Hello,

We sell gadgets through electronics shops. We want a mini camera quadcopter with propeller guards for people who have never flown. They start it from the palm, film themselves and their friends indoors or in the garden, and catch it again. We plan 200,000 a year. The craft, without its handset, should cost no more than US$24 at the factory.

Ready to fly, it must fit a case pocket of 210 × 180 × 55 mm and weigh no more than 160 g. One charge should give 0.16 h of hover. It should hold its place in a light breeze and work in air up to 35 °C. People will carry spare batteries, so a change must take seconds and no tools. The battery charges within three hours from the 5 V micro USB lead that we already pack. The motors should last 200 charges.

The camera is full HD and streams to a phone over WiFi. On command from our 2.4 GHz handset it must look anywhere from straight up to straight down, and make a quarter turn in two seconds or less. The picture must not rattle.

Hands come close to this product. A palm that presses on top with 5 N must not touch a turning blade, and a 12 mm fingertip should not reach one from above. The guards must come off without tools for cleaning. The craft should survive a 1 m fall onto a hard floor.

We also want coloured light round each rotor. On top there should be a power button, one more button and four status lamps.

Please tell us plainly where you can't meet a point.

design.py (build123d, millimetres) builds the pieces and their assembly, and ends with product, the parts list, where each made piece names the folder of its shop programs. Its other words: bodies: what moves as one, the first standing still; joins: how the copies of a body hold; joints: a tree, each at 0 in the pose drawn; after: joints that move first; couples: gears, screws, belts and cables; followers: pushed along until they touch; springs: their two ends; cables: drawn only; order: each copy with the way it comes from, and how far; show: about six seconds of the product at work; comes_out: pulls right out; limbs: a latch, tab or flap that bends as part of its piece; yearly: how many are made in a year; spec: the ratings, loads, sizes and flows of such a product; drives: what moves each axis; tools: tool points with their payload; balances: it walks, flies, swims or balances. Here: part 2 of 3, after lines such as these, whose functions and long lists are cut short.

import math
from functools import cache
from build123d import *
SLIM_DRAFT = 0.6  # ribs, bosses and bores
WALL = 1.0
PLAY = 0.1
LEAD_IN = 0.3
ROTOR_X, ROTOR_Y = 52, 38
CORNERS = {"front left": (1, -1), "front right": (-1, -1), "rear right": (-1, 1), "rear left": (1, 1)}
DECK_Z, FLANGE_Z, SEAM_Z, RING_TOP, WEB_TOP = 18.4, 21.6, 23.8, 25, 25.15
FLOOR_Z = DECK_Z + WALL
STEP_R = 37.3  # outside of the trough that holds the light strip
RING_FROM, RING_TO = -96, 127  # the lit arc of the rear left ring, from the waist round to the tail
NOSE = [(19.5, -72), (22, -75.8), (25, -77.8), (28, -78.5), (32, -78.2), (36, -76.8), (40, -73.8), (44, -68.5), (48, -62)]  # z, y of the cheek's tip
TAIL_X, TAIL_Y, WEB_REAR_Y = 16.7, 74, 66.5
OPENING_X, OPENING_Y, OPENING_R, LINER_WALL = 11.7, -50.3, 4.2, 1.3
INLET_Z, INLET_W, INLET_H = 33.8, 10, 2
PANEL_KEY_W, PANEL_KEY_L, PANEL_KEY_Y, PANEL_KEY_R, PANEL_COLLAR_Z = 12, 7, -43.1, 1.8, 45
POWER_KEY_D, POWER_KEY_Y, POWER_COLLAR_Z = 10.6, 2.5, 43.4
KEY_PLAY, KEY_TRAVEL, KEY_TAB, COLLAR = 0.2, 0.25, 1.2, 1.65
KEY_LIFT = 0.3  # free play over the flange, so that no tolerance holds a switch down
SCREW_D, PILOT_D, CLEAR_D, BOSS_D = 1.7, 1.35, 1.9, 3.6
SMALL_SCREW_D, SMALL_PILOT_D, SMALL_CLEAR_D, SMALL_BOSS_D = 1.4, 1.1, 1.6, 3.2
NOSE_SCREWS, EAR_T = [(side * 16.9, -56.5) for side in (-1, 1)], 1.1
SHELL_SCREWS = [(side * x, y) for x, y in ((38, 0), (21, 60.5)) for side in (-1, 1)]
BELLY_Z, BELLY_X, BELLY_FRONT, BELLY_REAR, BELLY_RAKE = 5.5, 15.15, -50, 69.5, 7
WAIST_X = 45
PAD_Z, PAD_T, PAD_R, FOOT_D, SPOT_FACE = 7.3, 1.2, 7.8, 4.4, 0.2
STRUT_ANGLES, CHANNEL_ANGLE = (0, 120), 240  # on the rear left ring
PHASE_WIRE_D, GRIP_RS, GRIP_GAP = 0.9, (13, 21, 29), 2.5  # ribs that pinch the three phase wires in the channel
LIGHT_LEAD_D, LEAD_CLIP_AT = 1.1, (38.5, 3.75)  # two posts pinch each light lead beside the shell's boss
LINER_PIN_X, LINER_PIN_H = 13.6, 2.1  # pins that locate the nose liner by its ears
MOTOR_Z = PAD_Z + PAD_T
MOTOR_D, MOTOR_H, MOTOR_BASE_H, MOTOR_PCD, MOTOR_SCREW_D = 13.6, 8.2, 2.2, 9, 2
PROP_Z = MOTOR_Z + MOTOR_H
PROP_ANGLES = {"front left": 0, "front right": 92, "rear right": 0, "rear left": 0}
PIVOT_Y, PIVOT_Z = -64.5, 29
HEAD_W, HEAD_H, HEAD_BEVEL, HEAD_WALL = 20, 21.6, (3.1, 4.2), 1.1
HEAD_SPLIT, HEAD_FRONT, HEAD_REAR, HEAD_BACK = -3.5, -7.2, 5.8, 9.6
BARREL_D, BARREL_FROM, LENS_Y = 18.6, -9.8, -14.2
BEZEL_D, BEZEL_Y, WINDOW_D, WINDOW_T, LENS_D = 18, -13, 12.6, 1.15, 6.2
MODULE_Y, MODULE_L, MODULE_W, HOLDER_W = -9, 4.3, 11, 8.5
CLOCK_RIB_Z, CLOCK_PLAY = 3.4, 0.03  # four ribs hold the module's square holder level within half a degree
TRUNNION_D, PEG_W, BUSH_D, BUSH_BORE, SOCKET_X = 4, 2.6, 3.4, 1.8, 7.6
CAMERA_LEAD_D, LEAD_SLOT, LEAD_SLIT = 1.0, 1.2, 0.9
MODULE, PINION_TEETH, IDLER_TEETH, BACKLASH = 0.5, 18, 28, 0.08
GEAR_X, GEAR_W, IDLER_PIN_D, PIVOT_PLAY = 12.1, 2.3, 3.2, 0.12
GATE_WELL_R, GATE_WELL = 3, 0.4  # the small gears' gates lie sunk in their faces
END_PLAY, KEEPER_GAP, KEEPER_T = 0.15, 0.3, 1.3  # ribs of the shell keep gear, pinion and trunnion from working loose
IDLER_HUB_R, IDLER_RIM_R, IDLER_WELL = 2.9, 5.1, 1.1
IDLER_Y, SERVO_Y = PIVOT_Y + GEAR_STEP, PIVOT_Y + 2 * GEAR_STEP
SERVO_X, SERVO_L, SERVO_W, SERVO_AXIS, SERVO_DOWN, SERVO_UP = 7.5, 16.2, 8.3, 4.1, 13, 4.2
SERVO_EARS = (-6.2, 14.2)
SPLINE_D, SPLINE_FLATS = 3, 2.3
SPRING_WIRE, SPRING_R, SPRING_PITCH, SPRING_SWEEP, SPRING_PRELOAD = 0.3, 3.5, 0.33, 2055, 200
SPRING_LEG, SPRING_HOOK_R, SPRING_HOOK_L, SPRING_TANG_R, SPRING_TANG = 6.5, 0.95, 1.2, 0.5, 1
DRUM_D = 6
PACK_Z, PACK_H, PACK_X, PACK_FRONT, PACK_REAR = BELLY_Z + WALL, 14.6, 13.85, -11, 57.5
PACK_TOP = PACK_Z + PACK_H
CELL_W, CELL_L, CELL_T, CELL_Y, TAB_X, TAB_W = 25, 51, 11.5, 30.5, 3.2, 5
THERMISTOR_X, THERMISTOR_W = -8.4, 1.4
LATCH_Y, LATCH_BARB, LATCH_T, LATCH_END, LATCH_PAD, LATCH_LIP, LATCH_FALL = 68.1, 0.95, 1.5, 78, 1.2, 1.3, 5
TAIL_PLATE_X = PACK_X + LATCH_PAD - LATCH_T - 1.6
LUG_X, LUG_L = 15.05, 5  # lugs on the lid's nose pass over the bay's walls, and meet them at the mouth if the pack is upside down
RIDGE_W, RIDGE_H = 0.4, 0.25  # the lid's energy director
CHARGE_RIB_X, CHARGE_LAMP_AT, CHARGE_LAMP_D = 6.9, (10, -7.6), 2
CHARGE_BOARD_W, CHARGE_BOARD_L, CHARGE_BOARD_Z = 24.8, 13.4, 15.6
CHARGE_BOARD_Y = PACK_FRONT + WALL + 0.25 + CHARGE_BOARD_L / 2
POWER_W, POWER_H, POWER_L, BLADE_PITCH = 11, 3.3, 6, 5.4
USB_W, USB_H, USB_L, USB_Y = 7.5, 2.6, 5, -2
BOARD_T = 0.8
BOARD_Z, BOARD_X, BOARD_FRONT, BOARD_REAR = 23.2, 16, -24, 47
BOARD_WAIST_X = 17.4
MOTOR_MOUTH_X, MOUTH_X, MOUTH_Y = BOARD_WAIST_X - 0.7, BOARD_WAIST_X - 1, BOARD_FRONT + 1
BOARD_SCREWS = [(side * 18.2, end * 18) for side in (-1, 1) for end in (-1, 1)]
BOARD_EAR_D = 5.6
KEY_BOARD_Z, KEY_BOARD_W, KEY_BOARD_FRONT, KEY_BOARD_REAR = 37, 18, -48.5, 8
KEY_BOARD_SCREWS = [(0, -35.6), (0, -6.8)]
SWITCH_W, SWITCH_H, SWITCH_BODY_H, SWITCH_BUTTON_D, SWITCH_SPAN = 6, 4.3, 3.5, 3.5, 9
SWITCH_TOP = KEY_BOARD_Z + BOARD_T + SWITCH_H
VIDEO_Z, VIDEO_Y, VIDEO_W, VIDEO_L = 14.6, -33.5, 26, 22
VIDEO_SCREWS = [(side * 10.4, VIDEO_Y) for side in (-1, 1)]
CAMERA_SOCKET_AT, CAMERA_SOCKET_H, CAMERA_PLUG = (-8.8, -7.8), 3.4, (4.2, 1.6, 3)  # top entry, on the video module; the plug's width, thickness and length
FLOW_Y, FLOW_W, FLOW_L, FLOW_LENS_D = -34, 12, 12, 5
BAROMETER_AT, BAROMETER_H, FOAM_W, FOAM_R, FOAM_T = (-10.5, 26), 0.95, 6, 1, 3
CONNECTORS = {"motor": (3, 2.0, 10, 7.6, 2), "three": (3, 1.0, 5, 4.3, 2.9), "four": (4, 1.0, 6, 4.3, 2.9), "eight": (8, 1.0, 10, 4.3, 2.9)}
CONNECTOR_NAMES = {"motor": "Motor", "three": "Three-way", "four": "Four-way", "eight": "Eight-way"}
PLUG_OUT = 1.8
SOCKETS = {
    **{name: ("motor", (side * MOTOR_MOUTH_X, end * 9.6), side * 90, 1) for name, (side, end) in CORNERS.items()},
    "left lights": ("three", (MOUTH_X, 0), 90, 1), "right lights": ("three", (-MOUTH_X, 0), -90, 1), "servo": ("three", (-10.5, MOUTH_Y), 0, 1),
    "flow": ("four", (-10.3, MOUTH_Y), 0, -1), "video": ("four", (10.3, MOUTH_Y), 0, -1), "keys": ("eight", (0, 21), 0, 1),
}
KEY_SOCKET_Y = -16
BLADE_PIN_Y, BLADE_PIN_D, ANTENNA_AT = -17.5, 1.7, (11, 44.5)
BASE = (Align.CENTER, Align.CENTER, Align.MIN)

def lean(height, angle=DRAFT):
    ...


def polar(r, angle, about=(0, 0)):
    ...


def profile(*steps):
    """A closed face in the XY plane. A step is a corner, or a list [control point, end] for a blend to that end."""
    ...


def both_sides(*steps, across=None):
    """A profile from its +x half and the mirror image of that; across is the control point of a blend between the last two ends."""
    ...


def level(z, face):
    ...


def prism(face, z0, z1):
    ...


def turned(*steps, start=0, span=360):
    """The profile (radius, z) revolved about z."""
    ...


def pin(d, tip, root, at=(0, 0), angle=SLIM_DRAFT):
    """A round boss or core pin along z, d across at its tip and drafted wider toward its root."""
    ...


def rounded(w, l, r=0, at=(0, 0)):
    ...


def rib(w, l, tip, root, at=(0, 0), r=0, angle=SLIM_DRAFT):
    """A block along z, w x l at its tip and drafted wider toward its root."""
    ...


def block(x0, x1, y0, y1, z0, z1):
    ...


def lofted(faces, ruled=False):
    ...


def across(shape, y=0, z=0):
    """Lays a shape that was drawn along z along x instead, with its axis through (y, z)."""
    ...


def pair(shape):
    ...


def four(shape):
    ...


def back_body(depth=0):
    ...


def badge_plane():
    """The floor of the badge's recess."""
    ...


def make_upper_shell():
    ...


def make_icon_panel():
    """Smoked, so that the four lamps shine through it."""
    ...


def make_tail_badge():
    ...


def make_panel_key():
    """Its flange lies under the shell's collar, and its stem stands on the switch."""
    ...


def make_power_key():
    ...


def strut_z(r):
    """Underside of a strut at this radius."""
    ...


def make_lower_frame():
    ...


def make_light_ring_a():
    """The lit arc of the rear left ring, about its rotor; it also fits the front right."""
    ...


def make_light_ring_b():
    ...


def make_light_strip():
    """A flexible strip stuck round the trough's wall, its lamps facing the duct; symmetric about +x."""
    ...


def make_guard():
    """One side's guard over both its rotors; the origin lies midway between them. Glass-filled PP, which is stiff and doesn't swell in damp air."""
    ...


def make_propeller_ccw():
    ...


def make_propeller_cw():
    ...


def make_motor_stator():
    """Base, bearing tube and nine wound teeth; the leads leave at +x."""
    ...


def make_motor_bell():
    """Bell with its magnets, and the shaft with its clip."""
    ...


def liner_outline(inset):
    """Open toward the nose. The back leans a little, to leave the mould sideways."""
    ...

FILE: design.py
def make_nose_liner():
    """Lines the camera's opening, and carries head, gears and servo as one unit."""
    ear_y = NOSE_SCREWS[0][1]
    with BuildPart() as liner:
        add(prism(liner_outline(0), FLOOR_Z, 52))
        add(back_body(), mode=Mode.INTERSECT)
        add(across(prism(nose_profile(), -20, 20)), mode=Mode.INTERSECT)
        add(prism(liner_outline(LINER_WALL), 10, 55), mode=Mode.SUBTRACT)
        with BuildSketch(Plane.XZ.offset(-OPENING_Y - 0.5)):  # air inlet
            with Locations((0, INLET_Z)):
                SlotOverall(INLET_W, INLET_H)
        extrude(amount=2.5, mode=Mode.SUBTRACT)
        # Forked ears round the frame's pins and under the shell's nose bosses
        half = CLEAR_D / 2
        fork = profile((OPENING_X - 0.5, ear_y - 2.8), (17.6, ear_y - 2.7), (17.6, ear_y - half - 0.04), (LINER_PIN_X, ear_y - half), [(LINER_PIN_X - half, ear_y - half), (LINER_PIN_X - half, ear_y)],
                       [(LINER_PIN_X - half, ear_y + half), (LINER_PIN_X, ear_y + half)], (17.6, ear_y + half + 0.04), (17.6, ear_y + 2.7), (OPENING_X - 0.5, ear_y + 2.8))
        wedge = profile((OPENING_X - 1, FLOOR_Z), (18, FLOOR_Z + 0.07), (18, FLOOR_Z + EAR_T - 0.01), (OPENING_X - 1, FLOOR_Z + EAR_T + 0.06))
        add(pair(prism(fork, DECK_Z, SEAM_Z) & Plane.XZ * prism(wedge, 0, 80)))
        # Servo plate, idler pin and trunnion seats
        plate_end = SERVO_Y + SERVO_EARS[1] + 2.2
        add(across(prism(rounded(plate_end - OPENING_Y + 0.6, SERVO_W + 4.4, 0, ((plate_end + OPENING_Y - 0.6) / 2, 0)), SERVO_X, SERVO_X + 1.2), 0, PIVOT_Z))
        add([across(pin(SMALL_BOSS_D, GEAR_X - 0.6, SERVO_X + 1), SERVO_Y + y, PIVOT_Z) for y in SERVO_EARS])
        add([across(pin(SMALL_PILOT_D, SERVO_X - 0.2, GEAR_X), SERVO_Y + y, PIVOT_Z) for y in SERVO_EARS], mode=Mode.SUBTRACT)
        add(across(prism(rounded(SERVO_L + 0.3, SERVO_W + 0.3, 0.4, (SERVO_L / 2 - SERVO_AXIS, 0)), SERVO_X - 1, GEAR_X), SERVO_Y, PIVOT_Z), mode=Mode.SUBTRACT)
        add(across(pin(4.8, GEAR_X - 0.05, SERVO_X + 0.5), IDLER_Y, PIVOT_Z) - prism(liner_outline(0.6), 10, 55))
        add(across(Solid.make_cylinder(IDLER_PIN_D / 2, GEAR_W + 0.3, Plane.XY.offset(GEAR_X - 0.15)), IDLER_Y, PIVOT_Z))
        add(across(pin(SMALL_PILOT_D, GEAR_X - 1.1, GEAR_X + 3), IDLER_Y, PIVOT_Z), mode=Mode.SUBTRACT)
        add(pair(across(pin(TRUNNION_D + 2.4, GEAR_X - END_PLAY, OPENING_X - 0.3), PIVOT_Y, PIVOT_Z)))
        seat, mouth = (TRUNNION_D + PIVOT_PLAY) / 2, GEAR_X - END_PLAY
        add(pair(across(turned((0, SOCKET_X), (seat, SOCKET_X), (seat, mouth - LEAD_IN), (seat + 2 * LEAD_IN, mouth + LEAD_IN), (0, mouth + LEAD_IN)), PIVOT_Y, PIVOT_Z)), mode=Mode.SUBTRACT)
        # On the right: the slot up which the camera's lead comes with the head, and the spring's post
        add(block(-GEAR_X, -SOCKET_X, PIVOT_Y - LEAD_SLOT / 2, PIVOT_Y + LEAD_SLOT / 2, DECK_Z, PIVOT_Z), mode=Mode.SUBTRACT)
        add(across(pin(2 * SPRING_HOOK_R - SPRING_WIRE - 0.03, -GEAR_X - 1.3, 0.3 - OPENING_X), PIVOT_Y + SPRING_R + SPRING_HOOK_R, PIVOT_Z + SPRING_LEG))
    return liner.part


def nose_profile():
    """The cheeks seen from the side, in (y, z)."""
    curve = Edge.make_spline([(y + 0.15, z) for z, y in NOSE])
    corners = [curve @ 1, (-40, NOSE[-1][0]), (-40, FLOOR_Z), (NOSE[0][1] + 0.3, FLOOR_Z), curve @ 0]
    return Face(Wire([curve, *(Edge.make_line(a, b) for a, b in zip(corners, corners[1:]))]))


def head_section(y, inset=0.0, w=HEAD_W, h=HEAD_H):
    """The head's bevelled block across the lens axis; it is widest at its seam."""
    inset += lean(y - HEAD_SPLIT)
    x, z = w / 2 - inset, h / 2 - inset
    bevel_x, bevel_z = (size * h / HEAD_H - 0.55 * inset for size in HEAD_BEVEL)
    return Plane.XZ.offset(-y) * both_sides((x - bevel_x, -z), (x, bevel_z - z), (x, z - bevel_z), (x - bevel_x, z))


def barrel_section(y, d):
    """A circle in eight arcs, one for each side of the block."""
    angles = [-57, -33, 33, 57, 123, 147, 213, 237, 303]
    arcs = [Edge.make_three_point_arc(polar(d / 2, a), polar(d / 2, (a + b) / 2), polar(d / 2, b)) for a, b in zip(angles, angles[1:])]
    return Plane.XZ.offset(-y) * Face(Wire(arcs))


def along_lens(shape):
    """Lays a shape that was drawn along z along y instead."""
    return shape.rotate(Axis.X, -90)


def make_camera_front():
    lip, spigot = HEAD_SPLIT + 0.8, BEZEL_D / 2 - WALL - 0.03
    with BuildPart() as front:
        add(lofted([head_section(HEAD_SPLIT), head_section(HEAD_FRONT), barrel_section(BARREL_FROM, BARREL_D)], ruled=True))
        add(along_lens(turned((0, BARREL_FROM), (BARREL_D / 2, BARREL_FROM), (BARREL_D / 2 - 0.05, BEZEL_Y + 0.3), (BARREL_D / 2 - 0.3, BEZEL_Y), (spigot, BEZEL_Y), (spigot, LENS_Y + 0.15),
                              (WINDOW_D / 2 + 0.5, LENS_Y + 0.15), (WINDOW_D / 2 + 0.12, LENS_Y + 0.4), (WINDOW_D / 2 + 0.12, LENS_Y + 1.3), (0, LENS_Y + 1.3))))
        add(lofted([head_section(HEAD_SPLIT, HEAD_WALL + 0.06), head_section(lip, HEAD_WALL + 0.06)], ruled=True))
        add(lofted([head_section(lip, HEAD_WALL + WALL), head_section(HEAD_FRONT + 0.4, HEAD_WALL + WALL), barrel_section(BARREL_FROM + 0.4, BARREL_D - 3.6), barrel_section(LENS_Y + 2.4, BARREL_D - 3.8)], ruled=True), mode=Mode.SUBTRACT)
        add(along_lens(pin(LENS_D + 2.1, MODULE_Y, LENS_Y + 2)))  # seat of the camera module
        face, top = HOLDER_W / 2 + CLOCK_PLAY, MODULE_Y + 2
        clock_rib = profile((2, LENS_Y + 2), (7.6, LENS_Y + 2), (7.6, top), (face + 0.5, top), (face, top - 0.7), (face, MODULE_Y - 0.2), (2, MODULE_Y - 0.2))
        for z in (-CLOCK_RIB_Z, CLOCK_RIB_Z):
            add(pair(prism(clock_rib, z - 1, z + 1) & along_lens(rib(HEAD_W, WALL, top + 0.1, LENS_Y, (0, -z)))))
        add(along_lens(pin(LENS_D + PLAY, LENS_Y, 0)), mode=Mode.SUBTRACT)
        add(block(0.1 - HEAD_W / 2, -8, HEAD_SPLIT - 0.2, -TRUNNION_D / 2 - 0.15, 0.05 - LEAD_SLOT / 2, LEAD_SLOT / 2 - 0.05))  # closes the lead's slot in the back
    return front.part


def peg_hole():
    return across(prism(rounded(PEG_W - 0.04, PEG_W - 0.04), SOCKET_X - 0.2, HEAD_W))


def bush_hole():
    return across(Solid.make_cylinder(BUSH_D / 2 - 0.045, HEAD_W - SOCKET_X + 0.2, Plane.XY.offset(-HEAD_W)))


def lead_slot():
    """From the seam to the cable trunnion's socket; the trunnion's key stands in it."""
    return block(-HEAD_W / 2 - 0.5, 0.2 - SOCKET_X, HEAD_SPLIT - 1, 0, -LEAD_SLOT / 2, LEAD_SLOT / 2)


def make_camera_back():
    end = dict(w=HEAD_W - 4, h=HEAD_H - 7)
    with BuildPart() as back:
        add(lofted([head_section(HEAD_SPLIT), head_section(HEAD_REAR), head_section(HEAD_BACK, **end)], ruled=True))
        with BuildPart(mode=Mode.SUBTRACT):
            add(lofted([head_section(HEAD_SPLIT, HEAD_WALL), head_section(HEAD_REAR - 0.5, HEAD_WALL), head_section(HEAD_BACK - HEAD_WALL, 0.8, **end)], ruled=True))
            # Pads for the trunnions
            add(pair(along_lens(rib(4, 5.4, HEAD_SPLIT + 0.9, HEAD_BACK, (SOCKET_X + 2, 0)))), mode=Mode.SUBTRACT)
        # Two posts reach past the seam and keep the camera module on its seat; their play lets the seam close
        add([along_lens(pin(1.6, MODULE_Y + MODULE_L + PLAY, HEAD_BACK - HEAD_WALL / 2, (0, z))) for z in (-4, 4)])
        add([peg_hole(), bush_hole(), lead_slot()], mode=Mode.SUBTRACT)
    return back.part


def make_lens_bezel():
    with BuildPart() as bezel:
        Cylinder(BEZEL_D / 2, BEZEL_Y - LENS_Y, align=BASE)
        fillet(bezel.edges().sort_by(Axis.Z)[-1], 0.35)
        Hole(BEZEL_D / 2 - WALL)
    return bezel.part


def make_lens_window():
    with BuildPart() as window:
        Cylinder(WINDOW_D / 2, WINDOW_T, align=BASE)
    return window.part


def make_camera_module():
    """Sensor board, holder and lens; the holder's face is z = 0 and the lens looks along +z."""
    reach = MODULE_Y - LENS_Y - 1.5
    with BuildPart() as module:
        add(block(-MODULE_W / 2, MODULE_W / 2, -MODULE_W / 2, MODULE_W / 2, -MODULE_L, 0.8 - MODULE_L))
        add(prism(rounded(HOLDER_W, HOLDER_W), 0.8 - MODULE_L, 0))
        add(turned((0, 0), (LENS_D / 2, 0), (LENS_D / 2, reach), (2.6, reach), (1.6, reach - 0.7), [(0.8, reach - 0.2), (0, reach - 0.2)]))
    return module.part


def gear_outline(teeth):
    """Involute teeth, 20 degrees, with a tooth on +x."""
    pitch = MODULE * teeth / 2
    base, tip, root = pitch * math.cos(math.radians(20)), pitch + MODULE, pitch - 1.25 * MODULE
    involute = lambda r: math.tan(math.acos(base / r)) - math.acos(base / r)
    half = lambda r: math.degrees((math.pi * MODULE - BACKLASH) / (4 * pitch) + involute(pitch) - involute(max(r, base)))
    radii, edges = [root, (max(root, base) + pitch) / 2 - 0.1, pitch, (pitch + tip) / 2, tip], []
    for k in range(teeth):
        at, following = 360 * k / teeth, 360 * (k + 1) / teeth
        rise, fall = [polar(r, at - half(r)) for r in radii], [polar(r, at + half(r)) for r in radii[::-1]]
        edges += [Edge.make_spline(rise), Edge.make_line(rise[-1], fall[0]), Edge.make_spline(fall), Edge.make_line(fall[-1], polar(root, following - half(root)))]
    return Face(Wire(edges))


def make_camera_gear():
    """Gear, trunnion and square peg in one; z is the craft's x."""
    with BuildPart() as gear:
        add(prism(gear_outline(PINION_TEETH), GEAR_X, GEAR_X + GEAR_W))
        with Locations((0, 0, HEAD_W / 2)):
            Cylinder(TRUNNION_D / 2, GEAR_X - HEAD_W / 2, align=BASE)
        add(prism(rounded(PEG_W, PEG_W), SOCKET_X, HEAD_W / 2))
        chamfer(gear.edges().group_by(Axis.Z)[0], 0.3)
        add(pin(1.8, HEAD_W / 2 + 1, GEAR_X + GEAR_W + 1), mode=Mode.SUBTRACT)
        with Locations((0, 0, GEAR_X + GEAR_W)):
            Cylinder(GATE_WELL_R, 2 * GATE_WELL, mode=Mode.SUBTRACT)
    return gear.part


def make_idler_gear():
    with BuildPart() as gear:
        extrude(gear_outline(IDLER_TEETH), amount=GEAR_W)
        Hole((IDLER_PIN_D + PIVOT_PLAY) / 2)
        chamfer(gear.edges().filter_by(GeomType.CIRCLE).sort_by(Axis.Z)[0], LEAD_IN)
        with BuildSketch(Plane.XY.offset(GEAR_W)):
            Circle(IDLER_RIM_R)
            Circle(IDLER_HUB_R, mode=Mode.SUBTRACT)
        extrude(amount=-IDLER_WELL, mode=Mode.SUBTRACT)
    return gear.part


def spline_outline(less=0.0):
    with BuildSketch() as sketch:
        Circle((SPLINE_D - less) / 2)
        Rectangle(SPLINE_D, SPLINE_FLATS - less, mode=Mode.INTERSECT)
    return sketch.face()


def make_servo_pinion():
    with BuildPart() as gear:
        extrude(gear_outline(PINION_TEETH), amount=GEAR_W)
        extrude(spline_outline(0.09), amount=GEAR_W, mode=Mode.SUBTRACT)
        with Locations((0, 0, GEAR_W)):
            Cylinder(GATE_WELL_R, 2 * GATE_WELL, mode=Mode.SUBTRACT)
    return gear.part


def make_cable_trunnion():
    """The hollow trunnion through which the camera's lead leaves, with the spring's drum; z runs outward. Its slit, on +x, also takes the spring's tang."""
    end = GEAR_X + GEAR_W
    with BuildPart() as trunnion:
        add(turned((BUSH_BORE / 2 - 0.04, SOCKET_X), (BUSH_D / 2 - 0.2, SOCKET_X), (BUSH_D / 2, SOCKET_X + LEAD_IN), (BUSH_D / 2, HEAD_W / 2), (TRUNNION_D / 2, HEAD_W / 2), (TRUNNION_D / 2, GEAR_X),
                   (DRUM_D / 2, GEAR_X), (DRUM_D / 2, end - 0.2), (DRUM_D / 2 - 0.2, end), (DRUM_D / 2 - 1.1, end), [(BUSH_BORE / 2 + 0.1, end - 0.8), (BUSH_BORE / 2 + 0.04, GEAR_X - 0.8)]))
        key = lambda z, width, r: level(z, rounded(width, 0.6, 0, (0, 0.3 - r)))
        add(lofted([key(SOCKET_X + LEAD_IN, LEAD_SLOT - 0.4, BUSH_D / 2 + 0.05), key(SOCKET_X + 1, LEAD_SLOT, 1.9), key(HEAD_W / 2, LEAD_SLOT, 1.9)], ruled=True))
        add(rib(DRUM_D, LEAD_SLIT, end + 0.1, SOCKET_X - 1, (DRUM_D / 2 + 0.2, 0)), mode=Mode.SUBTRACT)
    return trunnion.part


def spring_path():
    """The wire from the hook on the liner's post, round the drum, to the tang; in the cable trunnion's frame."""
    hook_y, end_angle, rise = SPRING_R + 2 * SPRING_HOOK_R, 90 + SPRING_SWEEP, SPRING_PITCH * SPRING_SWEEP / 360
    with BuildLine() as hook:
        Line((SPRING_LEG - SPRING_HOOK_L, hook_y), (SPRING_LEG, hook_y))
        ThreePointArc((SPRING_LEG, hook_y), (SPRING_LEG + SPRING_HOOK_R, hook_y - SPRING_HOOK_R), (SPRING_LEG, SPRING_R))
        Line((SPRING_LEG, SPRING_R), (0, SPRING_R))
    with BuildLine() as tang:
        bend = CenterArc((SPRING_R - SPRING_TANG_R, 0), SPRING_TANG_R, 0, 90)
        Line(bend @ 1, bend @ 1 - Vector(SPRING_TANG, 0))
    coil = Edge.make_helix(SPRING_PITCH, rise, SPRING_R).rotate(Axis.Z, 90)
    return [level(GEAR_X, wire) for wire in (hook.wire(), Wire([coil]), level(rise, tang.wire().rotate(Axis.Z, end_angle)))]


def make_tilt_spring():
    hook, coil, tang = spring_path()
    with BuildPart() as spring:
        with BuildSketch(Plane.XZ):
            with Locations((SPRING_R, ((coil @ 0).Z + (coil @ 1).Z) / 2)):
                RectangleRounded(SPRING_WIRE + 0.02, (coil @ 1).Z - (coil @ 0).Z + SPRING_WIRE + 0.02, 0.1)
        revolve(axis=Axis.Z)
        for leg in (hook, tang):
            with BuildSketch(Plane(leg @ 0, z_dir=leg % 0)):
                Circle(SPRING_WIRE / 2)
            sweep(path=leg)
    return spring.part


def make_servo_case():
    """The ears' upper face is z = 0 and the output stands on the z axis."""
    middle = SERVO_L / 2 - SERVO_AXIS
    with BuildPart() as case:
        add(prism(rounded(SERVO_L, SERVO_W, 0.6, (middle, 0)), -SERVO_DOWN, SERVO_UP - 1.5))
        add(prism(rounded(SERVO_EARS[1] - SERVO_EARS[0] + 3.2, SERVO_W - 2, 1, (middle, 0)), -WALL, 0))
        Cylinder(SERVO_W / 2 - 0.2, SERVO_UP, align=BASE)
        with Locations((0, 0, SERVO_UP - 2)):
            Cylinder(SPLINE_D / 2 + 0.05, 2, align=BASE, mode=Mode.SUBTRACT)
        with Locations(*[(x, 0) for x in SERVO_EARS]):
            Cylinder(SMALL_CLEAR_D / 2, 3, mode=Mode.SUBTRACT)
    return case.part


def make_servo_output():
    seat = GEAR_X - SERVO_X
    with BuildPart() as output:
        with Locations((0, 0, SERVO_UP - 2)):
            Cylinder(SPLINE_D / 2, seat - SERVO_UP + 2, align=BASE)
        add(prism(spline_outline(), seat, seat + GEAR_W))
    return output.part


# ---------------------------------------------------------------- battery pack


def pack_outline(inset):
    return rounded(2 * (PACK_X - inset), PACK_REAR - PACK_FRONT - 2 * inset, max(1.5 - inset, 0.4), (0, (PACK_FRONT + PACK_REAR) / 2))


def latch_outline(less):
    """A latch arm from the case's shoulder to its finger pad, which ends in a lip to pull by. The tail plate stops it before it yields."""
    x, inside, step, end = PACK_X - less, PACK_X - LATCH_T + less, BELLY_REAR + 0.4, LATCH_END - less
    pad, behind = x + LATCH_PAD, inside + LATCH_PAD
    return profile((inside, PACK_REAR - 1.6), (x, PACK_REAR - 1.6), (x, LATCH_Y - 3.6), (x + LATCH_BARB, LATCH_Y - 0.8), (x + LATCH_BARB, LATCH_Y - 0.2 - less), (x, LATCH_Y - 0.2 - less),
                   (x, step + less), (pad, step + 0.8 + less), (pad, LATCH_END - 2.2), [(pad, LATCH_END - 1.2 + less), (pad + LATCH_LIP, LATCH_END - 1 + less)], (pad + LATCH_LIP, end),
                   (pad, end), [(behind, end), (behind, LATCH_END - 2.2)], (behind, step + 1.4 - less), (inside, step + 0.5 - less))


def pad_bevel(lower=0):
    """The finger pads' tops fall away behind the tail."""
    top = PACK_TOP - WALL - lower
    side = profile((TAIL_Y - 1, top), (LATCH_END + 1, top - LATCH_FALL), (LATCH_END + 1, SEAM_Z), (TAIL_Y - 1, SEAM_Z))
    return pair(across(prism(side, TAIL_PLATE_X + 1, WAIST_X)))


def tail_plate_outline(less):
    x, y = TAIL_PLATE_X - less, TAIL_Y - 1.4
    return both_sides((x, y - 1.3 + less), (x, y - less), across=(0, y + 2.4 - less)) - both_sides((x + 1, y - 5), (x + 1, y - 1.5 + less), across=(0, y + 1.2 + less))


def socket_notches():
    low = CHARGE_BOARD_Z + BOARD_T - 0.05
    return [rib(POWER_W + 0.3, 2.4, low, PACK_TOP, (0, PACK_FRONT)), rib(2.4, USB_W + 0.3, low, PACK_TOP, (PACK_X, USB_Y))]


def make_pack_case():
    rim = PACK_TOP - WALL
    draw = lean(rim - PACK_Z, SLIM_DRAFT)
    with BuildPart() as case:
        add(lofted([level(PACK_Z, pack_outline(draw)), level(rim, pack_outline(0))], ruled=True))
        chamfer(case.edges().group_by(Axis.Z)[0], 0.45)
        add(pair(lofted([level(PACK_Z + 0.9, latch_outline(draw - 0.01)), level(rim, latch_outline(0.01))], ruled=True)))
        add(pad_bevel(), mode=Mode.SUBTRACT)
        # Tail plate that closes the frame, on a neck that is open below
        add(lofted([level(z, tail_plate_outline(less)) for z, less in ((PACK_Z, draw), (rim, 0), (SEAM_Z - 0.2, 0.06))], ruled=True))
        add(pair(rib(WALL, TAIL_Y - PACK_REAR - 0.7, PACK_Z, rim, (6, (TAIL_Y + PACK_REAR) / 2 - 0.85))))
        add(block(-6, 6, PACK_REAR - 0.9, TAIL_Y - 1, rim - WALL, rim))
        add(lofted([level(PACK_Z + WALL, pack_outline(WALL + draw)), level(rim, pack_outline(WALL))], ruled=True), mode=Mode.SUBTRACT)
        # Ribs under the charge board, with a stop behind it; notches for its two sockets
        board_end = CHARGE_BOARD_Y + CHARGE_BOARD_L / 2
        add(pair(rib(WALL, CHARGE_BOARD_L + 1.8, CHARGE_BOARD_Z, PACK_Z + 0.8, (CHARGE_RIB_X, CHARGE_BOARD_Y + 0.2))))
        add(pair(block(CHARGE_RIB_X - WALL / 2, CHARGE_RIB_X + WALL / 2, board_end + PLAY, board_end + PLAY + WALL, CHARGE_BOARD_Z, CHARGE_BOARD_Z + 1.2)))
        add(socket_notches(), mode=Mode.SUBTRACT)
    return case.part


def make_pack_lid(gap=0):
    """As welded: its ridge has melted, and has filled the gap between lip and wall."""
    rim = PACK_TOP - WALL
    with BuildPart() as lid:
        with BuildSketch(Plane.XY.offset(rim)):
            add(pack_outline(0))
            with Locations((0, PACK_FRONT + 2 + LUG_L / 2)):
                RectangleRounded(2 * LUG_X, LUG_L, 0.6)
        extrude(amount=WALL)
        chamfer(lid.edges().group_by(Axis.Z)[-1], LEAD_IN)
        with Locations(CHARGE_LAMP_AT):
            Hole(CHARGE_LAMP_D / 2)
        with BuildSketch(Plane.XY.offset(rim)):  # the lip that locates it for ultrasonic welding
            add(pack_outline(WALL + gap))
            add(pack_outline(2 * WALL + PLAY), mode=Mode.SUBTRACT)
            add(rounded(POWER_W + 0.6, 8, 0, (0, PACK_FRONT)), mode=Mode.SUBTRACT)
        extrude(amount=-0.6)
        add([pin(1.6, CHARGE_BOARD_Z + BOARD_T, rim + 0.2, (side * CHARGE_RIB_X, CHARGE_BOARD_Y - CHARGE_BOARD_L / 2 + 2)) for side in (-1, 1)])
    return lid.part


def moulded_pack_lid():
    """The lid before welding: a ridge along the middle of the case's rim starts the melt."""
    rim = PACK_TOP - WALL
    flank = lambda way: lofted([level(z, pack_outline(WALL / 2 + way * width / 2)) for z, width in ((rim - RIDGE_H, 0.06), (rim, RIDGE_W))], ruled=True)
    with BuildPart() as lid:
        add(flank(-1))
        add([flank(1), *socket_notches()], mode=Mode.SUBTRACT)
        add(make_pack_lid(PLAY))
    return lid.part


def make_cell():
    """Pouch cell; two nickel tabs and the thermistor's tab reach the charge board. It lies on z = 0."""
    tab_z = CHARGE_BOARD_Z + BOARD_T - PACK_Z - WALL
    with BuildPart() as cell:
        Box(CELL_W, CELL_L, CELL_T, align=BASE)
        fillet(cell.edges().filter_by(Axis.Y), 1.6)
        for x, width, length in ((-TAB_X, TAB_W, 4.4), (TAB_X, TAB_W, 4.4), (THERMISTOR_X, THERMISTOR_W, 2.9)):
            add(block(x - width / 2, x + width / 2, -CELL_L / 2 - length, -CELL_L / 2, tab_z, tab_z + 0.2))
    return cell.part


def make_charge_board():
    with BuildPart() as board:
        with BuildSketch():
            RectangleRounded(CHARGE_BOARD_W, CHARGE_BOARD_L, 1)
        extrude(amount=BOARD_T)
    return board.part


def make_pack_socket():
    """Takes two blades; its mouth lies at y = 0."""
    with BuildPart() as socket:
        add(block(-POWER_W / 2, POWER_W / 2, 0, POWER_L, 0, POWER_H))
        add(pair(block(BLADE_PITCH / 2 - 0.3, BLADE_PITCH / 2 + 0.3, 0, POWER_L - 1, 0.45, POWER_H - 0.45)), mode=Mode.SUBTRACT)
    return socket.part


def make_blade_block():
    """Hangs under the flight board; z = 0 is the board's underside, y = 0 the face that the pack meets."""
    low, pin_y = CHARGE_BOARD_Z + BOARD_T - BOARD_Z, BLADE_PIN_Y - PACK_FRONT
    with BuildPart() as blades:
        add(block(-POWER_W / 2, POWER_W / 2, -4, -0.1, low, 0))
        add(block(-POWER_W / 2, POWER_W / 2, pin_y - 2, -4, -2, 0))
        add(pair(block(BLADE_PITCH / 2 - 0.3, BLADE_PITCH / 2 + 0.3, -0.1, POWER_L - 1.5, low + 0.65, low + POWER_H - 0.65)))
        with Locations(*[(side * BLADE_PITCH / 2, pin_y) for side in (-1, 1)]):
            Cylinder(BLADE_PIN_D / 2 - PLAY, BOARD_T + 0.7, align=BASE)
    return blades.part


def make_usb_socket():
    """Micro USB type B receptacle, 6.9 x 1.85 inside; its mouth lies at y = 0."""
    with BuildPart() as socket:
        add(block(-USB_W / 2, USB_W / 2, 0, USB_L, 0, USB_H))
        with BuildSketch(Plane.XZ):
            add(both_sides((2.7, 0.35), (3.45, 1.1), (3.45, 2.2)))
        extrude(amount=-3.8, mode=Mode.SUBTRACT)
        add(block(-2.5, 2.5, 0.8, 4, 1.3, 1.9))
    return socket.part


# ---------------------------------------------------------------- boards, modules and connectors


def flight_board_outline():
    ear_x, ear_y = BOARD_SCREWS[-1]
    with BuildSketch() as sketch:
        with Locations((0, (BOARD_FRONT + BOARD_REAR) / 2)):
            RectangleRounded(2 * BOARD_X, BOARD_REAR - BOARD_FRONT, 1)
        Rectangle(2 * BOARD_WAIST_X, 2 * ear_y)
        with Locations((0, ear_y), (0, -ear_y)):
            SlotCenterToCenter(2 * ear_x, BOARD_EAR_D)
        fillet(sketch.vertices().filter_by(lambda v: abs(v.X) < BOARD_WAIST_X + 0.01 and abs(abs(v.Y) - ear_y) < BOARD_EAR_D / 2 + 0.01), 0.7)
    return sketch.face()


def make_flight_board():
    with BuildPart() as board:
        extrude(flight_board_outline(), amount=BOARD_T, dir=(0, 0, 1))
        with Locations(*BOARD_SCREWS):
            Hole(SMALL_CLEAR_D / 2)
        with Locations(*[(side * BLADE_PITCH / 2, BLADE_PIN_Y) for side in (-1, 1)]):
            Hole(BLADE_PIN_D / 2)
    return board.part


def key_board_outline():
    return rounded(KEY_BOARD_W, KEY_BOARD_REAR - KEY_BOARD_FRONT, 2, (0, (KEY_BOARD_FRONT + KEY_BOARD_REAR) / 2))


def make_key_board():
    with BuildPart() as board:
        extrude(key_board_outline(), amount=BOARD_T)
        with Locations(*KEY_BOARD_SCREWS):
            Hole(SMALL_CLEAR_D / 2)
    return board.part


def make_switch_body():
    side = SWITCH_W / 2
    with BuildPart() as body:
        Box(SWITCH_W, SWITCH_W, SWITCH_BODY_H, align=BASE)
        with Locations((0, 0, SWITCH_BODY_H)):
            Cylinder(SWITCH_BUTTON_D / 2 + PLAY, 2 * (0.8 + KEY_TRAVEL), mode=Mode.SUBTRACT)
        add(four(block(side, SWITCH_SPAN / 2, 1.9, 2.6, 0, 0.3)))
    return body.part


def make_switch_button():
    with BuildPart() as button:
        with Locations((0, 0, SWITCH_BODY_H - 0.8)):
            Cylinder(SWITCH_BUTTON_D / 2, SWITCH_H - SWITCH_BODY_H + 0.8, align=BASE)
        chamfer(button.edges().sort_by(Axis.Z)[-1], 0.15)
    return button.part


def plug_nose(kind, out):
    """What enters a socket, with the rib that keys it."""
    _, _, width, depth, height = CONNECTORS[kind]
    return block(0.7 - width / 2, width / 2 - 0.7, -out, depth - 1.2, 0.4, height - 0.5) + block(-0.5, 0.5, -out, depth - 2, height - 0.5, height)


def make_socket(kind):
    """Side entry; it stands on z = 0 with its mouth at y = 0, facing -y."""
    _, _, width, depth, height = CONNECTORS[kind]
    with BuildPart() as socket:
        add(block(-width / 2, width / 2, 0, depth, 0, height))
        add(plug_nose(kind, 1), mode=Mode.SUBTRACT)
    return socket.part


def make_plug(kind):
    _, _, width, _, height = CONNECTORS[kind]
    with BuildPart() as plug:
        add(plug_nose(kind, PLUG_OUT))
        add(block(0.68 - width / 2, width / 2 - 0.68, 0.6, 1.6, 0.6, height - 0.7))  # friction ribs
        add(block(-width / 2, width / 2, -PLUG_OUT, 0.7 - PLUG_OUT, 0.2, height - 0.2))
    return plug.part


def camera_plug_body():
    """It stands on z = 0, with the rib that keys it toward +y."""
    width, thick, length = CAMERA_PLUG
    return prism(rounded(width, thick), 0, length) + prism(rounded(1, 0.6, 0, (0, thick / 2)), 0, length)


def make_camera_plug():
    width, thick, length = CAMERA_PLUG
    with BuildPart() as plug:
        add(camera_plug_body())
        add(prism(rounded(width + 0.04, thick - 0.6), 0.6, 1.4))  # friction ribs
        add(prism(rounded(width + 0.8, thick), length - 0.6, length))
    return plug.part


def make_video_module():
    with BuildPart() as module:
        extrude(rounded(VIDEO_W, VIDEO_L, 1.5), amount=0.8)
        add(block(-6.5, 6.5, -3.5, 6.5, 0.8, 2.6))  # shield over the encoder and radio
        add(prism(rounded(CAMERA_PLUG[0] + 1.4, CAMERA_PLUG[1] + 1.6, 0, CAMERA_SOCKET_AT), 0.8, CAMERA_SOCKET_H))  # camera socket
        add(camera_plug_body().moved(Location((*CAMERA_SOCKET_AT, CAMERA_SOCKET_H - 2))), mode=Mode.SUBTRACT)
        add(block(4.5, 10.5, -9.5, -6, 0.8, 2.8))  # supply socket
        with Locations(*[(x, y - VIDEO_Y) for x, y in VIDEO_SCREWS]):
            Hole(SMALL_CLEAR_D / 2)
    return module.part


def make_flow_sensor():
    """It looks down; z = 0 lies on the belly's floor."""
    with BuildPart() as sensor:
        Box(8, 8, 2, align=BASE)
        with Locations((0, 0, 2)):
            Box(FLOW_W, FLOW_L, 0.8, align=BASE)
        add(turned((0, -0.5), (1.4, -0.5), (1.9, -0.8), (FLOW_LENS_D / 2, -0.8), (FLOW_LENS_D / 2, 0), (0, 0)))
        add(block(-2.5, 2.5, FLOW_L / 2 - 3, FLOW_L / 2, 2.8, 4.6))
    return sensor.part

def make_barometer():
    with BuildPart() as barometer:
        Box(2, 2.5, BAROMETER_H, align=BASE)
    return barometer.part


def make_barometer_foam():
    """Open-cell; glued to the board round the sensor and squeezed a third over it, so that the sensor's port stays open."""
    with BuildPart() as foam:
        with BuildSketch():
            RectangleRounded(FOAM_W, FOAM_W, FOAM_R)
        extrude(amount=FOAM_T)
    return foam.part


def make_screw(d, length, head_d, head_h, point=0.8, washer_d=0):
    """Cross-recessed pan head; the face that bears is z = 0."""
    with BuildPart() as screw:
        add(turned((0, -length), (d / 2 * (1 - point), -length), (d / 2, point * d - length), (d / 2, 0), (head_d / 2, 0), (head_d / 2, 0.45 * head_h), [(head_d / 2, head_h), (head_d / 4, head_h)], (0, head_h)))
        if washer_d:
            Cylinder(washer_d / 2, 0.3, align=BASE)
        with Locations((0, 0, head_h)):
            with PolarLocations(0, 2, angular_range=180):
                Box(0.55 * head_d, 0.13 * head_d, head_h, mode=Mode.SUBTRACT)
    return screw.part


# ---------------------------------------------------------------- assembly

CLOCKWISE, ANTICLOCKWISE = ("front left", "rear right"), ("front right", "rear left")


def at_rotor(name, z=0, angle=0):
    """A place on a rotor's axis; the angle is as on the rear left ring, mirrored for the others."""
    side, end = CORNERS[name]
    x, y = polar(1, angle)
    return Location((side * ROTOR_X, end * ROTOR_Y, z), math.degrees(math.atan2(end * y, side * x)))


def rotor_place(name, z):
    side, end = CORNERS[name]
    return Location((side * ROTOR_X, end * ROTOR_Y, z), PROP_ANGLES[name])


def socket_place(name):
    _, (x, y), turn, side = SOCKETS[name]
    return Location((x, y, BOARD_Z + BOARD_T * (side > 0)), turn) * Rot(0, 180 * (side < 0), 0)


def sockets_of(kind):
    return [name for name, socket in SOCKETS.items() if socket[0] == kind]


def on_tilt_axis(x, y):
    return Location((x, y, PIVOT_Z)) * Plane.YZ.location


def on_lens_axis(y):
    return Location((0, PIVOT_Y + y, PIVOT_Z), (90, 0, 0))


def from_below(x, y, z):
    return Location((x, y, z), (180, 0, 0))


KEY_SOCKET_PLACE = Location((0, KEY_SOCKET_Y, KEY_BOARD_Z), 180) * Rot(0, 180, 0)
RIGHT_TRUNNION_PLACE = Location((0, PIVOT_Y, PIVOT_Z), (0, -90, 0))
CAMERA_PLUG_PLACE = Location((CAMERA_SOCKET_AT[0], VIDEO_Y + CAMERA_SOCKET_AT[1], VIDEO_Z + CAMERA_SOCKET_H - 2))
SWITCH_PLACES = [Location((0, y, KEY_BOARD_Z + BOARD_T)) for y in (PANEL_KEY_Y, POWER_KEY_Y)]

if __name__ == "__main__":
    here, pivot = Location(), Location((0, PIVOT_Y, PIVOT_Z))
    ring_a, ring_b, strip, guard = make_light_ring_a(), make_light_ring_b(), make_light_strip(), make_guard()
    stator, bell, prop_cw, prop_ccw = make_motor_stator(), make_motor_bell(), make_propeller_cw(), make_propeller_ccw()
    switch, button = make_switch_body(), make_switch_button()
    socket, plug = {kind: make_socket(kind) for kind in CONNECTORS}, {kind: make_plug(kind) for kind in CONNECTORS}
    screw, long_screw = make_screw(SCREW_D, 5, 3.2, 1.4), make_screw(SCREW_D, 6, 3.2, 1.4)
    small_screw = make_screw(SMALL_SCREW_D, 4, 2.7, 1.16)
    idler_screw, motor_screw = make_screw(SMALL_SCREW_D, 3, 2.5, 1, 0.4, 4.4), make_screw(MOTOR_SCREW_D, 3, 4, 1.6, 0.15)
    charge_top = CHARGE_BOARD_Z + BOARD_T
    assembly = Compound(children=[
        here * make_lower_frame(),  # Lower frame-1
        here * make_upper_shell(),  # Upper shell-1
        *[Location((end * ROTOR_X, end * ROTOR_Y, 0), 90 - 90 * end) * ring_a for end in (1, -1)],  # Light ring A
        *[Location((-end * ROTOR_X, end * ROTOR_Y, 0), 90 + 90 * end) * ring_b for end in (-1, 1)],  # Light ring B
        *[at_rotor(name, 0, (RING_FROM + RING_TO) / 2) * strip for name in CORNERS],  # Light strip
        *[Location((side * ROTOR_X, 0, 0), 90 - 90 * side) * guard for side in (1, -1)],  # Guard
        *[at_rotor(name, MOTOR_Z, CHANNEL_ANGLE) * stator for name in CORNERS],  # Motor stator
        *[rotor_place(name, MOTOR_Z) * bell for name in CORNERS],  # Motor bell
        *[rotor_place(name, PROP_Z) * prop_cw for name in CLOCKWISE],  # Propeller CW
        *[rotor_place(name, PROP_Z) * prop_ccw for name in ANTICLOCKWISE],  # Propeller CCW
        *[at_rotor(name, PAD_Z + SPOT_FACE, CHANNEL_ANGLE) * from_below(0, side * MOTOR_PCD / 2, 0) * motor_screw for name in CORNERS for side in (-1, 1)],  # Motor screw
        here * make_nose_liner(),  # Nose liner-1
        pivot * make_camera_front(),  # Camera front-1
        pivot * make_camera_back(),  # Camera back-1
        on_lens_axis(BEZEL_Y) * make_lens_bezel(),  # Lens bezel-1
        on_lens_axis(LENS_Y + 1.3) * make_lens_window(),  # Lens window-1
        on_lens_axis(MODULE_Y) * make_camera_module(),  # Camera module-1
        on_tilt_axis(0, PIVOT_Y) * make_camera_gear(),  # Camera gear-1
        RIGHT_TRUNNION_PLACE * make_cable_trunnion(),  # Cable trunnion-1
        RIGHT_TRUNNION_PLACE * make_tilt_spring(),  # Tilt spring-1
        on_tilt_axis(GEAR_X, IDLER_Y) * Rot(0, 0, 180 / IDLER_TEETH) * make_idler_gear(),  # Idler gear-1
        on_tilt_axis(GEAR_X + GEAR_W + 0.15, IDLER_Y) * idler_screw,  # Idler screw-1
        on_tilt_axis(GEAR_X, SERVO_Y) * make_servo_pinion(),  # Servo pinion-1
        on_tilt_axis(SERVO_X, SERVO_Y) * make_servo_case(),  # Servo case-1
        on_tilt_axis(SERVO_X, SERVO_Y) * make_servo_output(),  # Servo output-1
        *[on_tilt_axis(SERVO_X - WALL, SERVO_Y + y) * Rot(180, 0, 0) * small_screw for y in SERVO_EARS],  # Servo screw
        here * make_icon_panel(),  # Icon panel-1
        here * make_panel_key(),  # Panel key-1
        here * make_power_key(),  # Power key-1
        badge_plane().location * make_tail_badge(),  # Tail badge-1
        Location((0, 0, KEY_BOARD_Z)) * make_key_board(),  # Key board-1
        *[place * switch for place in SWITCH_PLACES],  # Switch body
        *[place * button for place in SWITCH_PLACES],  # Switch button
        Location((0, 0, BOARD_Z)) * make_flight_board(),  # Flight board-1
        Location((0, PACK_FRONT, BOARD_Z)) * make_blade_block(),  # Blade block-1
        Location((*BAROMETER_AT, BOARD_Z + BOARD_T)) * make_barometer(),  # Barometer-1
        Location((*BAROMETER_AT, BOARD_Z + BOARD_T)) * make_barometer_foam(),  # Barometer foam-1
        *[socket_place(name) * socket["motor"] for name in sockets_of("motor")],  # Motor socket
        *[socket_place(name) * plug["motor"] for name in sockets_of("motor")],  # Motor plug
        *[socket_place(name) * socket["three"] for name in sockets_of("three")],  # Three-way socket
        *[socket_place(name) * plug["three"] for name in sockets_of("three")],  # Three-way plug
        *[socket_place(name) * socket["four"] for name in sockets_of("four")],  # Four-way socket
        *[socket_place(name) * plug["four"] for name in sockets_of("four")],  # Four-way plug
        *[place * socket["eight"] for place in (socket_place("keys"), KEY_SOCKET_PLACE)],  # Eight-way socket
        *[place * plug["eight"] for place in (socket_place("keys"), KEY_SOCKET_PLACE)],  # Eight-way plug
        Location((0, VIDEO_Y, VIDEO_Z)) * make_video_module(),  # Video module-1
        CAMERA_PLUG_PLACE * make_camera_plug(),  # Camera plug-1
        Location((0, FLOW_Y, PACK_Z)) * make_flow_sensor(),  # Flow sensor-1
        here * make_pack_case(),  # Battery case-1
        here * make_pack_lid(),  # Battery lid-1
        Location((0, CELL_Y, PACK_Z + WALL)) * make_cell(),  # Cell-1
        Location((0, CHARGE_BOARD_Y, CHARGE_BOARD_Z)) * make_charge_board(),  # Charge board-1
        Location((0, PACK_FRONT, charge_top)) * make_pack_socket(),  # Battery socket-1
        Location((PACK_X - 0.3, USB_Y, charge_top), 90) * make_usb_socket(),  # USB socket-1
        *[from_below(x, y, DECK_Z) * long_screw for x, y in NOSE_SCREWS],  # Nose screw
        *[from_below(x, y, DECK_Z) * screw for x, y in SHELL_SCREWS],  # Shell screw
        *[Location((x, y, BOARD_Z + BOARD_T)) * small_screw for x, y in BOARD_SCREWS],  # Board screw
        *[Location((x, y, VIDEO_Z + 0.8)) * small_screw for x, y in VIDEO_SCREWS],  # Board screw
        *[from_below(x, y, KEY_BOARD_Z) * small_screw for x, y in KEY_BOARD_SCREWS],  # Board screw
    ])


# ---------------------------------------------------------------- product


def made(name, material, finish, **more):
    return {name: {"folder": name.lower().replace(" ", "_"), "material": material, "finish": finish, **more}}


def bought(name, sold_as, material, finish, grams, **more):
    return {name: {"bought": sold_as, "material": material, "finish": finish, "grams": grams, **more}}


def copies(name, count, first=1):
    return [f"{name}-{k}" for k in range(first, first + count)]


def each(names, way, travel):
    return [{"put": names, "from": list(way), "travel": travel}]


def spot(place, x, y, z):
    return [round(v, 3) for v in (place * Pos(x, y, z)).position]


def heading(place, x, y, z):
    return [round(a - b, 3) for a, b in zip(spot(place, x, y, z), spot(place, 0, 0, 0))]


def plug_in(*names):
    return [step for name in names for step in each([SOCKET_COPIES[name][1]], heading(socket_place(name), 0, -1, 0), CONNECTORS[SOCKETS[name][0]][3])]


def into_plug(place, kind, aside=0.0, sense=1):
    """The end of a cable at the back of a plug."""
    return ["frame", spot(place, aside, -PLUG_OUT, CONNECTORS[kind][4] / 2), heading(place, 0, sense, 0)]


def phase_wire(name, k):
    """From the stator up the channel strut, under the duct's skirt and across the waist to its plug."""
    side, end = CORNERS[name]
    flip = lambda p: [side * p[0], end * p[1], p[2]]
    channel = at_rotor("rear left", 0, CHANNEL_ANGLE)
    rise = (strut_z(20) - strut_z(10)) / 10
    laid = [(spot(channel, r, k * (GRIP_GAP - PHASE_WIRE_D) / 2, strut_z(r) + high), heading(channel, 1, 0, slope)) for r, high, slope in ((MOTOR_D / 2 - 0.3, 2, 0.1), (11, 1.65, rise), (33.4, 1.65, rise), (37.4, 3.2, 1.1))]
    laid += [([29, 4.8 - k, 23.4 - 0.3 * k], [-1, 0.15, 0.35]), ([23.8, 7.8 - 1.6 * k, 24.9], [-1, 0.55, 0.1])]
    end_at = [MOTOR_MOUTH_X + PLUG_OUT, SOCKETS["rear left"][1][1] - k * CONNECTORS["motor"][1], BOARD_Z + BOARD_T + CONNECTORS["motor"][4] / 2]
    return {"d": PHASE_WIRE_D, "finish": "black rubber", "through": [["frame", flip(p), flip(way)] for p, way in (*laid, (end_at, [-1, 0, 0]))]}


def light_lead(name):
    side, end = CORNERS[name]
    flip = lambda p: [side * p[0], end * p[1], p[2]]
    start = polar(STEP_R - 1.6, RING_FROM + 4.2, (ROTOR_X, ROTOR_Y))
    laid = [([*start, 20.8], [-1, 0.05, 0]), ([44, 3.6, 20.8], [-1, 0.1, 0]), ([*LEAD_CLIP_AT, 20.8], [-1, 0, 0]), ([30, 0.8, 23.6], [-1, -0.1, 0.25]),
            ([MOUTH_X + PLUG_OUT, 0.7, BOARD_Z + BOARD_T + CONNECTORS["three"][4] / 2], [-1, 0, 0])]
    return {"d": LIGHT_LEAD_D, "finish": "white rubber", "through": [["frame", flip(p), flip(way)] for p, way in laid]}


UP, DOWN, LEFT, RIGHT, AHEAD, AFT = (0, 0, 1), (0, 0, -1), (1, 0, 0), (-1, 0, 0), (0, -1, 0), (0, 1, 0)
SILVER, FRAME_GREY, BLACK, RING_WHITE, PROP_GREY = "#d2d4d7 plastic", "#47494d plastic", "#17181a plastic", "#ececee plastic", "#3f434a plastic"
MOTOR = "brushless outrunner motor 1103, 9000 KV, 3.7 V, 5 A, ball bearings, knurled shaft 1.5"
SERVO = "sub-micro servo 2 g, 3.7 V, 180 deg, 0.025 N m, potentiometer and slip clutch"
SWITCH = "tactile switch 6 x 6 x 4.3, surface mount, 3.5 N"
PROPELLERS = {name: f"Propeller {hand}-{k}" for hand, names in (("CW", CLOCKWISE), ("CCW", ANTICLOCKWISE)) for k, name in enumerate(names, 1)}
RINGS = {"rear left": "Light ring A-1", "front right": "Light ring A-2", "front left": "Light ring B-1", "rear right": "Light ring B-2"}
SOCKET_COPIES = {name: (f"{CONNECTOR_NAMES[kind]} socket-{k}", f"{CONNECTOR_NAMES[kind]} plug-{k}") for kind in CONNECTORS for k, name in enumerate(sockets_of(kind), 1)}
HEAD = ["Camera front-1", "Camera back-1", "Lens bezel-1", "Lens window-1", "Camera module-1", "Camera gear-1", "Cable trunnion-1"]
PACK = ["Battery case-1", "Battery lid-1", "Cell-1", "Charge board-1", "Battery socket-1", "USB socket-1"]
LATCH_SWING = 5.8
tapped = lambda x, y: {"male": False, "d": MOTOR_SCREW_D, "pitch": 0.4, "from": [x, y, 0], "to": [x, y, MOTOR_BASE_H]}

product = {
    "name": "Mini camera quadcopter with prop guards",
    "yearly": 200000,
    "pieces": {
        **made("Lower frame", "PC-ABS", FRAME_GREY), **made("Upper shell", "ABS", SILVER),
        **made("Light ring A", "PC", RING_WHITE), **made("Light ring B", "PC", RING_WHITE), **made("Guard", "PP-GF30", "#303236 plastic"),
        **made("Propeller CW", "PA6", PROP_GREY), **made("Propeller CCW", "PA6", PROP_GREY),
        **made("Nose liner", "ABS", BLACK), **made("Camera front", "ABS", "#26282c plastic"), **made("Camera back", "ABS", "#26282c plastic"),
        **made("Lens bezel", "ABS", "chrome"), **made("Lens window", "acrylic", "clear"),
        **made("Camera gear", "acetal (POM)", "white plastic"), **made("Idler gear", "PA6", "#d8d2bc plastic"), **made("Servo pinion", "acetal (POM)", "white plastic"),
        **made("Cable trunnion", "acetal (POM)", "white plastic"), **made("Tilt spring", "stainless spring steel 301", "stainless steel"),
        **made("Icon panel", "PC", "#4b4e57 plastic"), **made("Panel key", "ABS", "#61646e plastic"), **made("Power key", "ABS", SILVER), **made("Tail badge", "PC", "#2b2e33 plastic"),
        **made("Battery case", "ABS", FRAME_GREY), **made("Battery lid", "ABS", FRAME_GREY, set=True), **made("Barometer foam", "foam", "black foam"),
        **made("Flight board", "FR4", "green"), **made("Key board", "FR4", "green"), **made("Charge board", "FR4", "green"),
        **bought("Motor stator", MOTOR, "aluminium, copper on silicon steel", "black anodised", 1.9, threads=[tapped(*polar(MOTOR_PCD / 2, a)) for a in (0, 90, 180, 270)]),
        **bought("Motor bell", MOTOR, "aluminium and steel", "#85888c paint", 1.7),
        **bought("Servo case", SERVO, "pa6", "black plastic", 2.0), **bought("Servo output", SERVO, "pom", "white plastic", 0.1),
        **bought("Switch body", SWITCH, "pa6", "black plastic", 0.25), **bought("Switch button", SWITCH, "pom", "grey plastic", 0.025),
        **bought("Light strip", "addressable RGB LED strip 2.7 mm, 14 lamps, 3.7 V 0.3 W, self-adhesive", "flexible circuit", "white plastic", 0.3),
        **bought("Camera module", "camera module 1080p with lens, 3.3 V 0.3 W", "circuit board and glass", "#2a2f3d plastic", 0.9),
        **bought("Video module", "WiFi video transmitter module 2.4 GHz with printed antenna, 3.7 V 0.9 W", "circuit board", "#1c3f6e plastic", 2.2),
        **bought("Camera plug", "wire-to-board plug, 4 ways, 0.8 mm pitch, 0.5 A", "pa6", "#eee8d5 plastic", 0.02),  # it comes on the camera's lead
        **bought("Flow sensor", "optical flow sensor module, serial, 3.7 V 0.06 W", "circuit board", "black plastic", 0.6),
        **bought("Barometer", "barometric pressure sensor BMP280, 1.8 to 3.6 V", "steel lid on laminate", "stainless steel", 0.01),
        **bought("Cell", "lithium polymer pouch cell 1152550, 3.7 V, 1600 mAh, 15 C, with protection circuit and thermistor", "foil pouch, lithium polymer", "silver foil", 30.5),
        **bought("Blade block", "battery blade connector, 2 poles, 20 A", "brass in nylon", "black plastic", 0.7),
        **bought("Battery socket", "battery blade receptacle, 2 poles, 20 A", "phosphor bronze in nylon", "black plastic", 0.45),
        **bought("USB socket", "micro USB B receptacle, surface mount, 5 V", "stainless steel", "stainless steel", 0.2),
        **{name: entry for kind, (ways, pitch, *_) in CONNECTORS.items() for part in ("socket", "plug") for name, entry in bought(
            f"{CONNECTOR_NAMES[kind]} {part}", f"wire-to-board {part}, {ways} ways, {pitch} mm pitch, {5 if kind == 'motor' else 1} A", "pa6", "#eee8d5 plastic", round(0.02 * ways * pitch, 2)).items()},
        "Motor screw": {"bought": "ISO7045 M2x3", "finish": "blackened steel"},  # bought with a locking patch on the thread
        "Nose screw": {"bought": "TAPPING 1.7x6"}, "Shell screw": {"bought": "TAPPING 1.7x5"}, "Board screw": {"bought": "TAPPING 1.4x4"}, "Servo screw": {"bought": "TAPPING 1.4x4"},
        **bought("Idler screw", "washer-head thread-forming screw 1.4 x 3", "steel", "zinc steel", 0.08, threads=[{"male": True, "d": SMALL_SCREW_D, "pitch": -0.45, "from": [0, 0, 0], "to": [0, 0, -3]}]),
    },
    "bodies": {
        "frame": ["Lower frame-1"],
        **{f"{name} rotor": [f"Motor bell-{k}", PROPELLERS[name]] for k, name in enumerate(CORNERS, 1)},
        "head": HEAD, "idler": ["Idler gear-1"], "pinion": ["Servo pinion-1", "Servo output-1"],
        "panel key": ["Panel key-1"], "power key": ["Power key-1"], "panel button": ["Switch button-1"], "power button": ["Switch button-2"], "battery": PACK,
    },
    "joins": [
        *[[ring, "Lower frame-1", "glue"] for ring in RINGS.values()], *[[strip, "Lower frame-1", "glue"] for strip in copies("Light strip", 4)],
        *[[guard, "Lower frame-1", "snap"] for guard in copies("Guard", 2)],
        *[[PROPELLERS[name], f"Motor bell-{k}", "press"] for k, name in enumerate(CORNERS, 1)],
        *[[piece, "Camera front-1", "glue"] for piece in HEAD[1:5]], *[[piece, "Camera back-1", "press"] for piece in HEAD[5:]],
        ["Servo pinion-1", "Servo output-1", "press"], ["Camera plug-1", "Video module-1", "press"],
        ["Icon panel-1", "Upper shell-1", "glue"], ["Tail badge-1", "Upper shell-1", "glue"], ["Flow sensor-1", "Lower frame-1", "glue"], ["Barometer foam-1", "Flight board-1", "glue"],
        *[[piece, "Key board-1", "solder"] for piece in (*copies("Switch body", 2), "Eight-way socket-2")],
        *[[piece, "Flight board-1", "solder"] for piece in ("Blade block-1", "Barometer-1", *(socket for socket, _ in SOCKET_COPIES.values()))],
        *[[plug, socket, "press"] for socket, plug in (*SOCKET_COPIES.values(), ("Eight-way socket-2", "Eight-way plug-2"))],
        ["Battery lid-1", "Battery case-1", "weld"], ["Cell-1", "Battery case-1", "glue"], *[[piece, "Charge board-1", "solder"] for piece in ("Cell-1", "Battery socket-1", "USB socket-1")],
    ],
    "joints": [
        *[{"name": f"{name} rotor", "type": "hinge", "on": "frame", "moves": f"{name} rotor", "at": [side * ROTOR_X, end * ROTOR_Y, PROP_Z], "axis": UP} for name, (side, end) in CORNERS.items()],
        {"name": "camera tilt", "type": "hinge", "on": "frame", "moves": "head", "at": [0, PIVOT_Y, PIVOT_Z], "axis": LEFT, "range": [-90, 90]},
        {"name": "idler", "type": "hinge", "on": "frame", "moves": "idler", "at": [GEAR_X + GEAR_W / 2, IDLER_Y, PIVOT_Z], "axis": LEFT},
        {"name": "pinion", "type": "hinge", "on": "frame", "moves": "pinion", "at": [GEAR_X, SERVO_Y, PIVOT_Z], "axis": LEFT},
        *[{"name": f"{name} {part}", "type": "slide", "on": "frame", "moves": f"{name} {part}", "at": [0, y, z], "axis": DOWN, "range": [-lift, KEY_TRAVEL]}
          for name, y, collar in (("panel", PANEL_KEY_Y, PANEL_COLLAR_Z), ("power", POWER_KEY_Y, POWER_COLLAR_Z)) for part, z, lift in (("key", collar + 1, KEY_LIFT), ("button", SWITCH_TOP - 1, 0))],
        {"name": "battery", "type": "slide", "on": "frame", "moves": "battery", "at": [0, CELL_Y, PACK_Z + PACK_H / 2], "axis": AFT, "range": [0, 82], "comes_out": True,
         "after": {"left latch": LATCH_SWING, "right latch": LATCH_SWING}},
    ],
    "limbs": [{"name": f"{name} latch", "of": "Battery case-1", "box": [[min(side * 12.2, side * 17), PACK_REAR + 0.3, PACK_Z], [max(side * 12.2, side * 17), LATCH_END + 0.5, PACK_TOP]],
               "at": [side * (PACK_X - LATCH_T / 2), PACK_REAR + 0.3, PACK_Z + PACK_H / 2], "axis": [0, 0, side], "range": [0, LATCH_SWING]} for name, side in (("left", 1), ("right", -1))],
    "followers": [{"joint": f"{name} button", "between": [f"Switch button-{k}", f"{name.capitalize()} key-1"], "toward": -1} for k, name in enumerate(("panel", "power"), 1)],
    "springs": [{"copy": "Tilt spring-1", "from": ["frame", spot(RIGHT_TRUNNION_PLACE, *(spring_path()[0] @ 0))], "to": ["head", spot(RIGHT_TRUNNION_PLACE, *(spring_path()[-1] @ 1))]}],
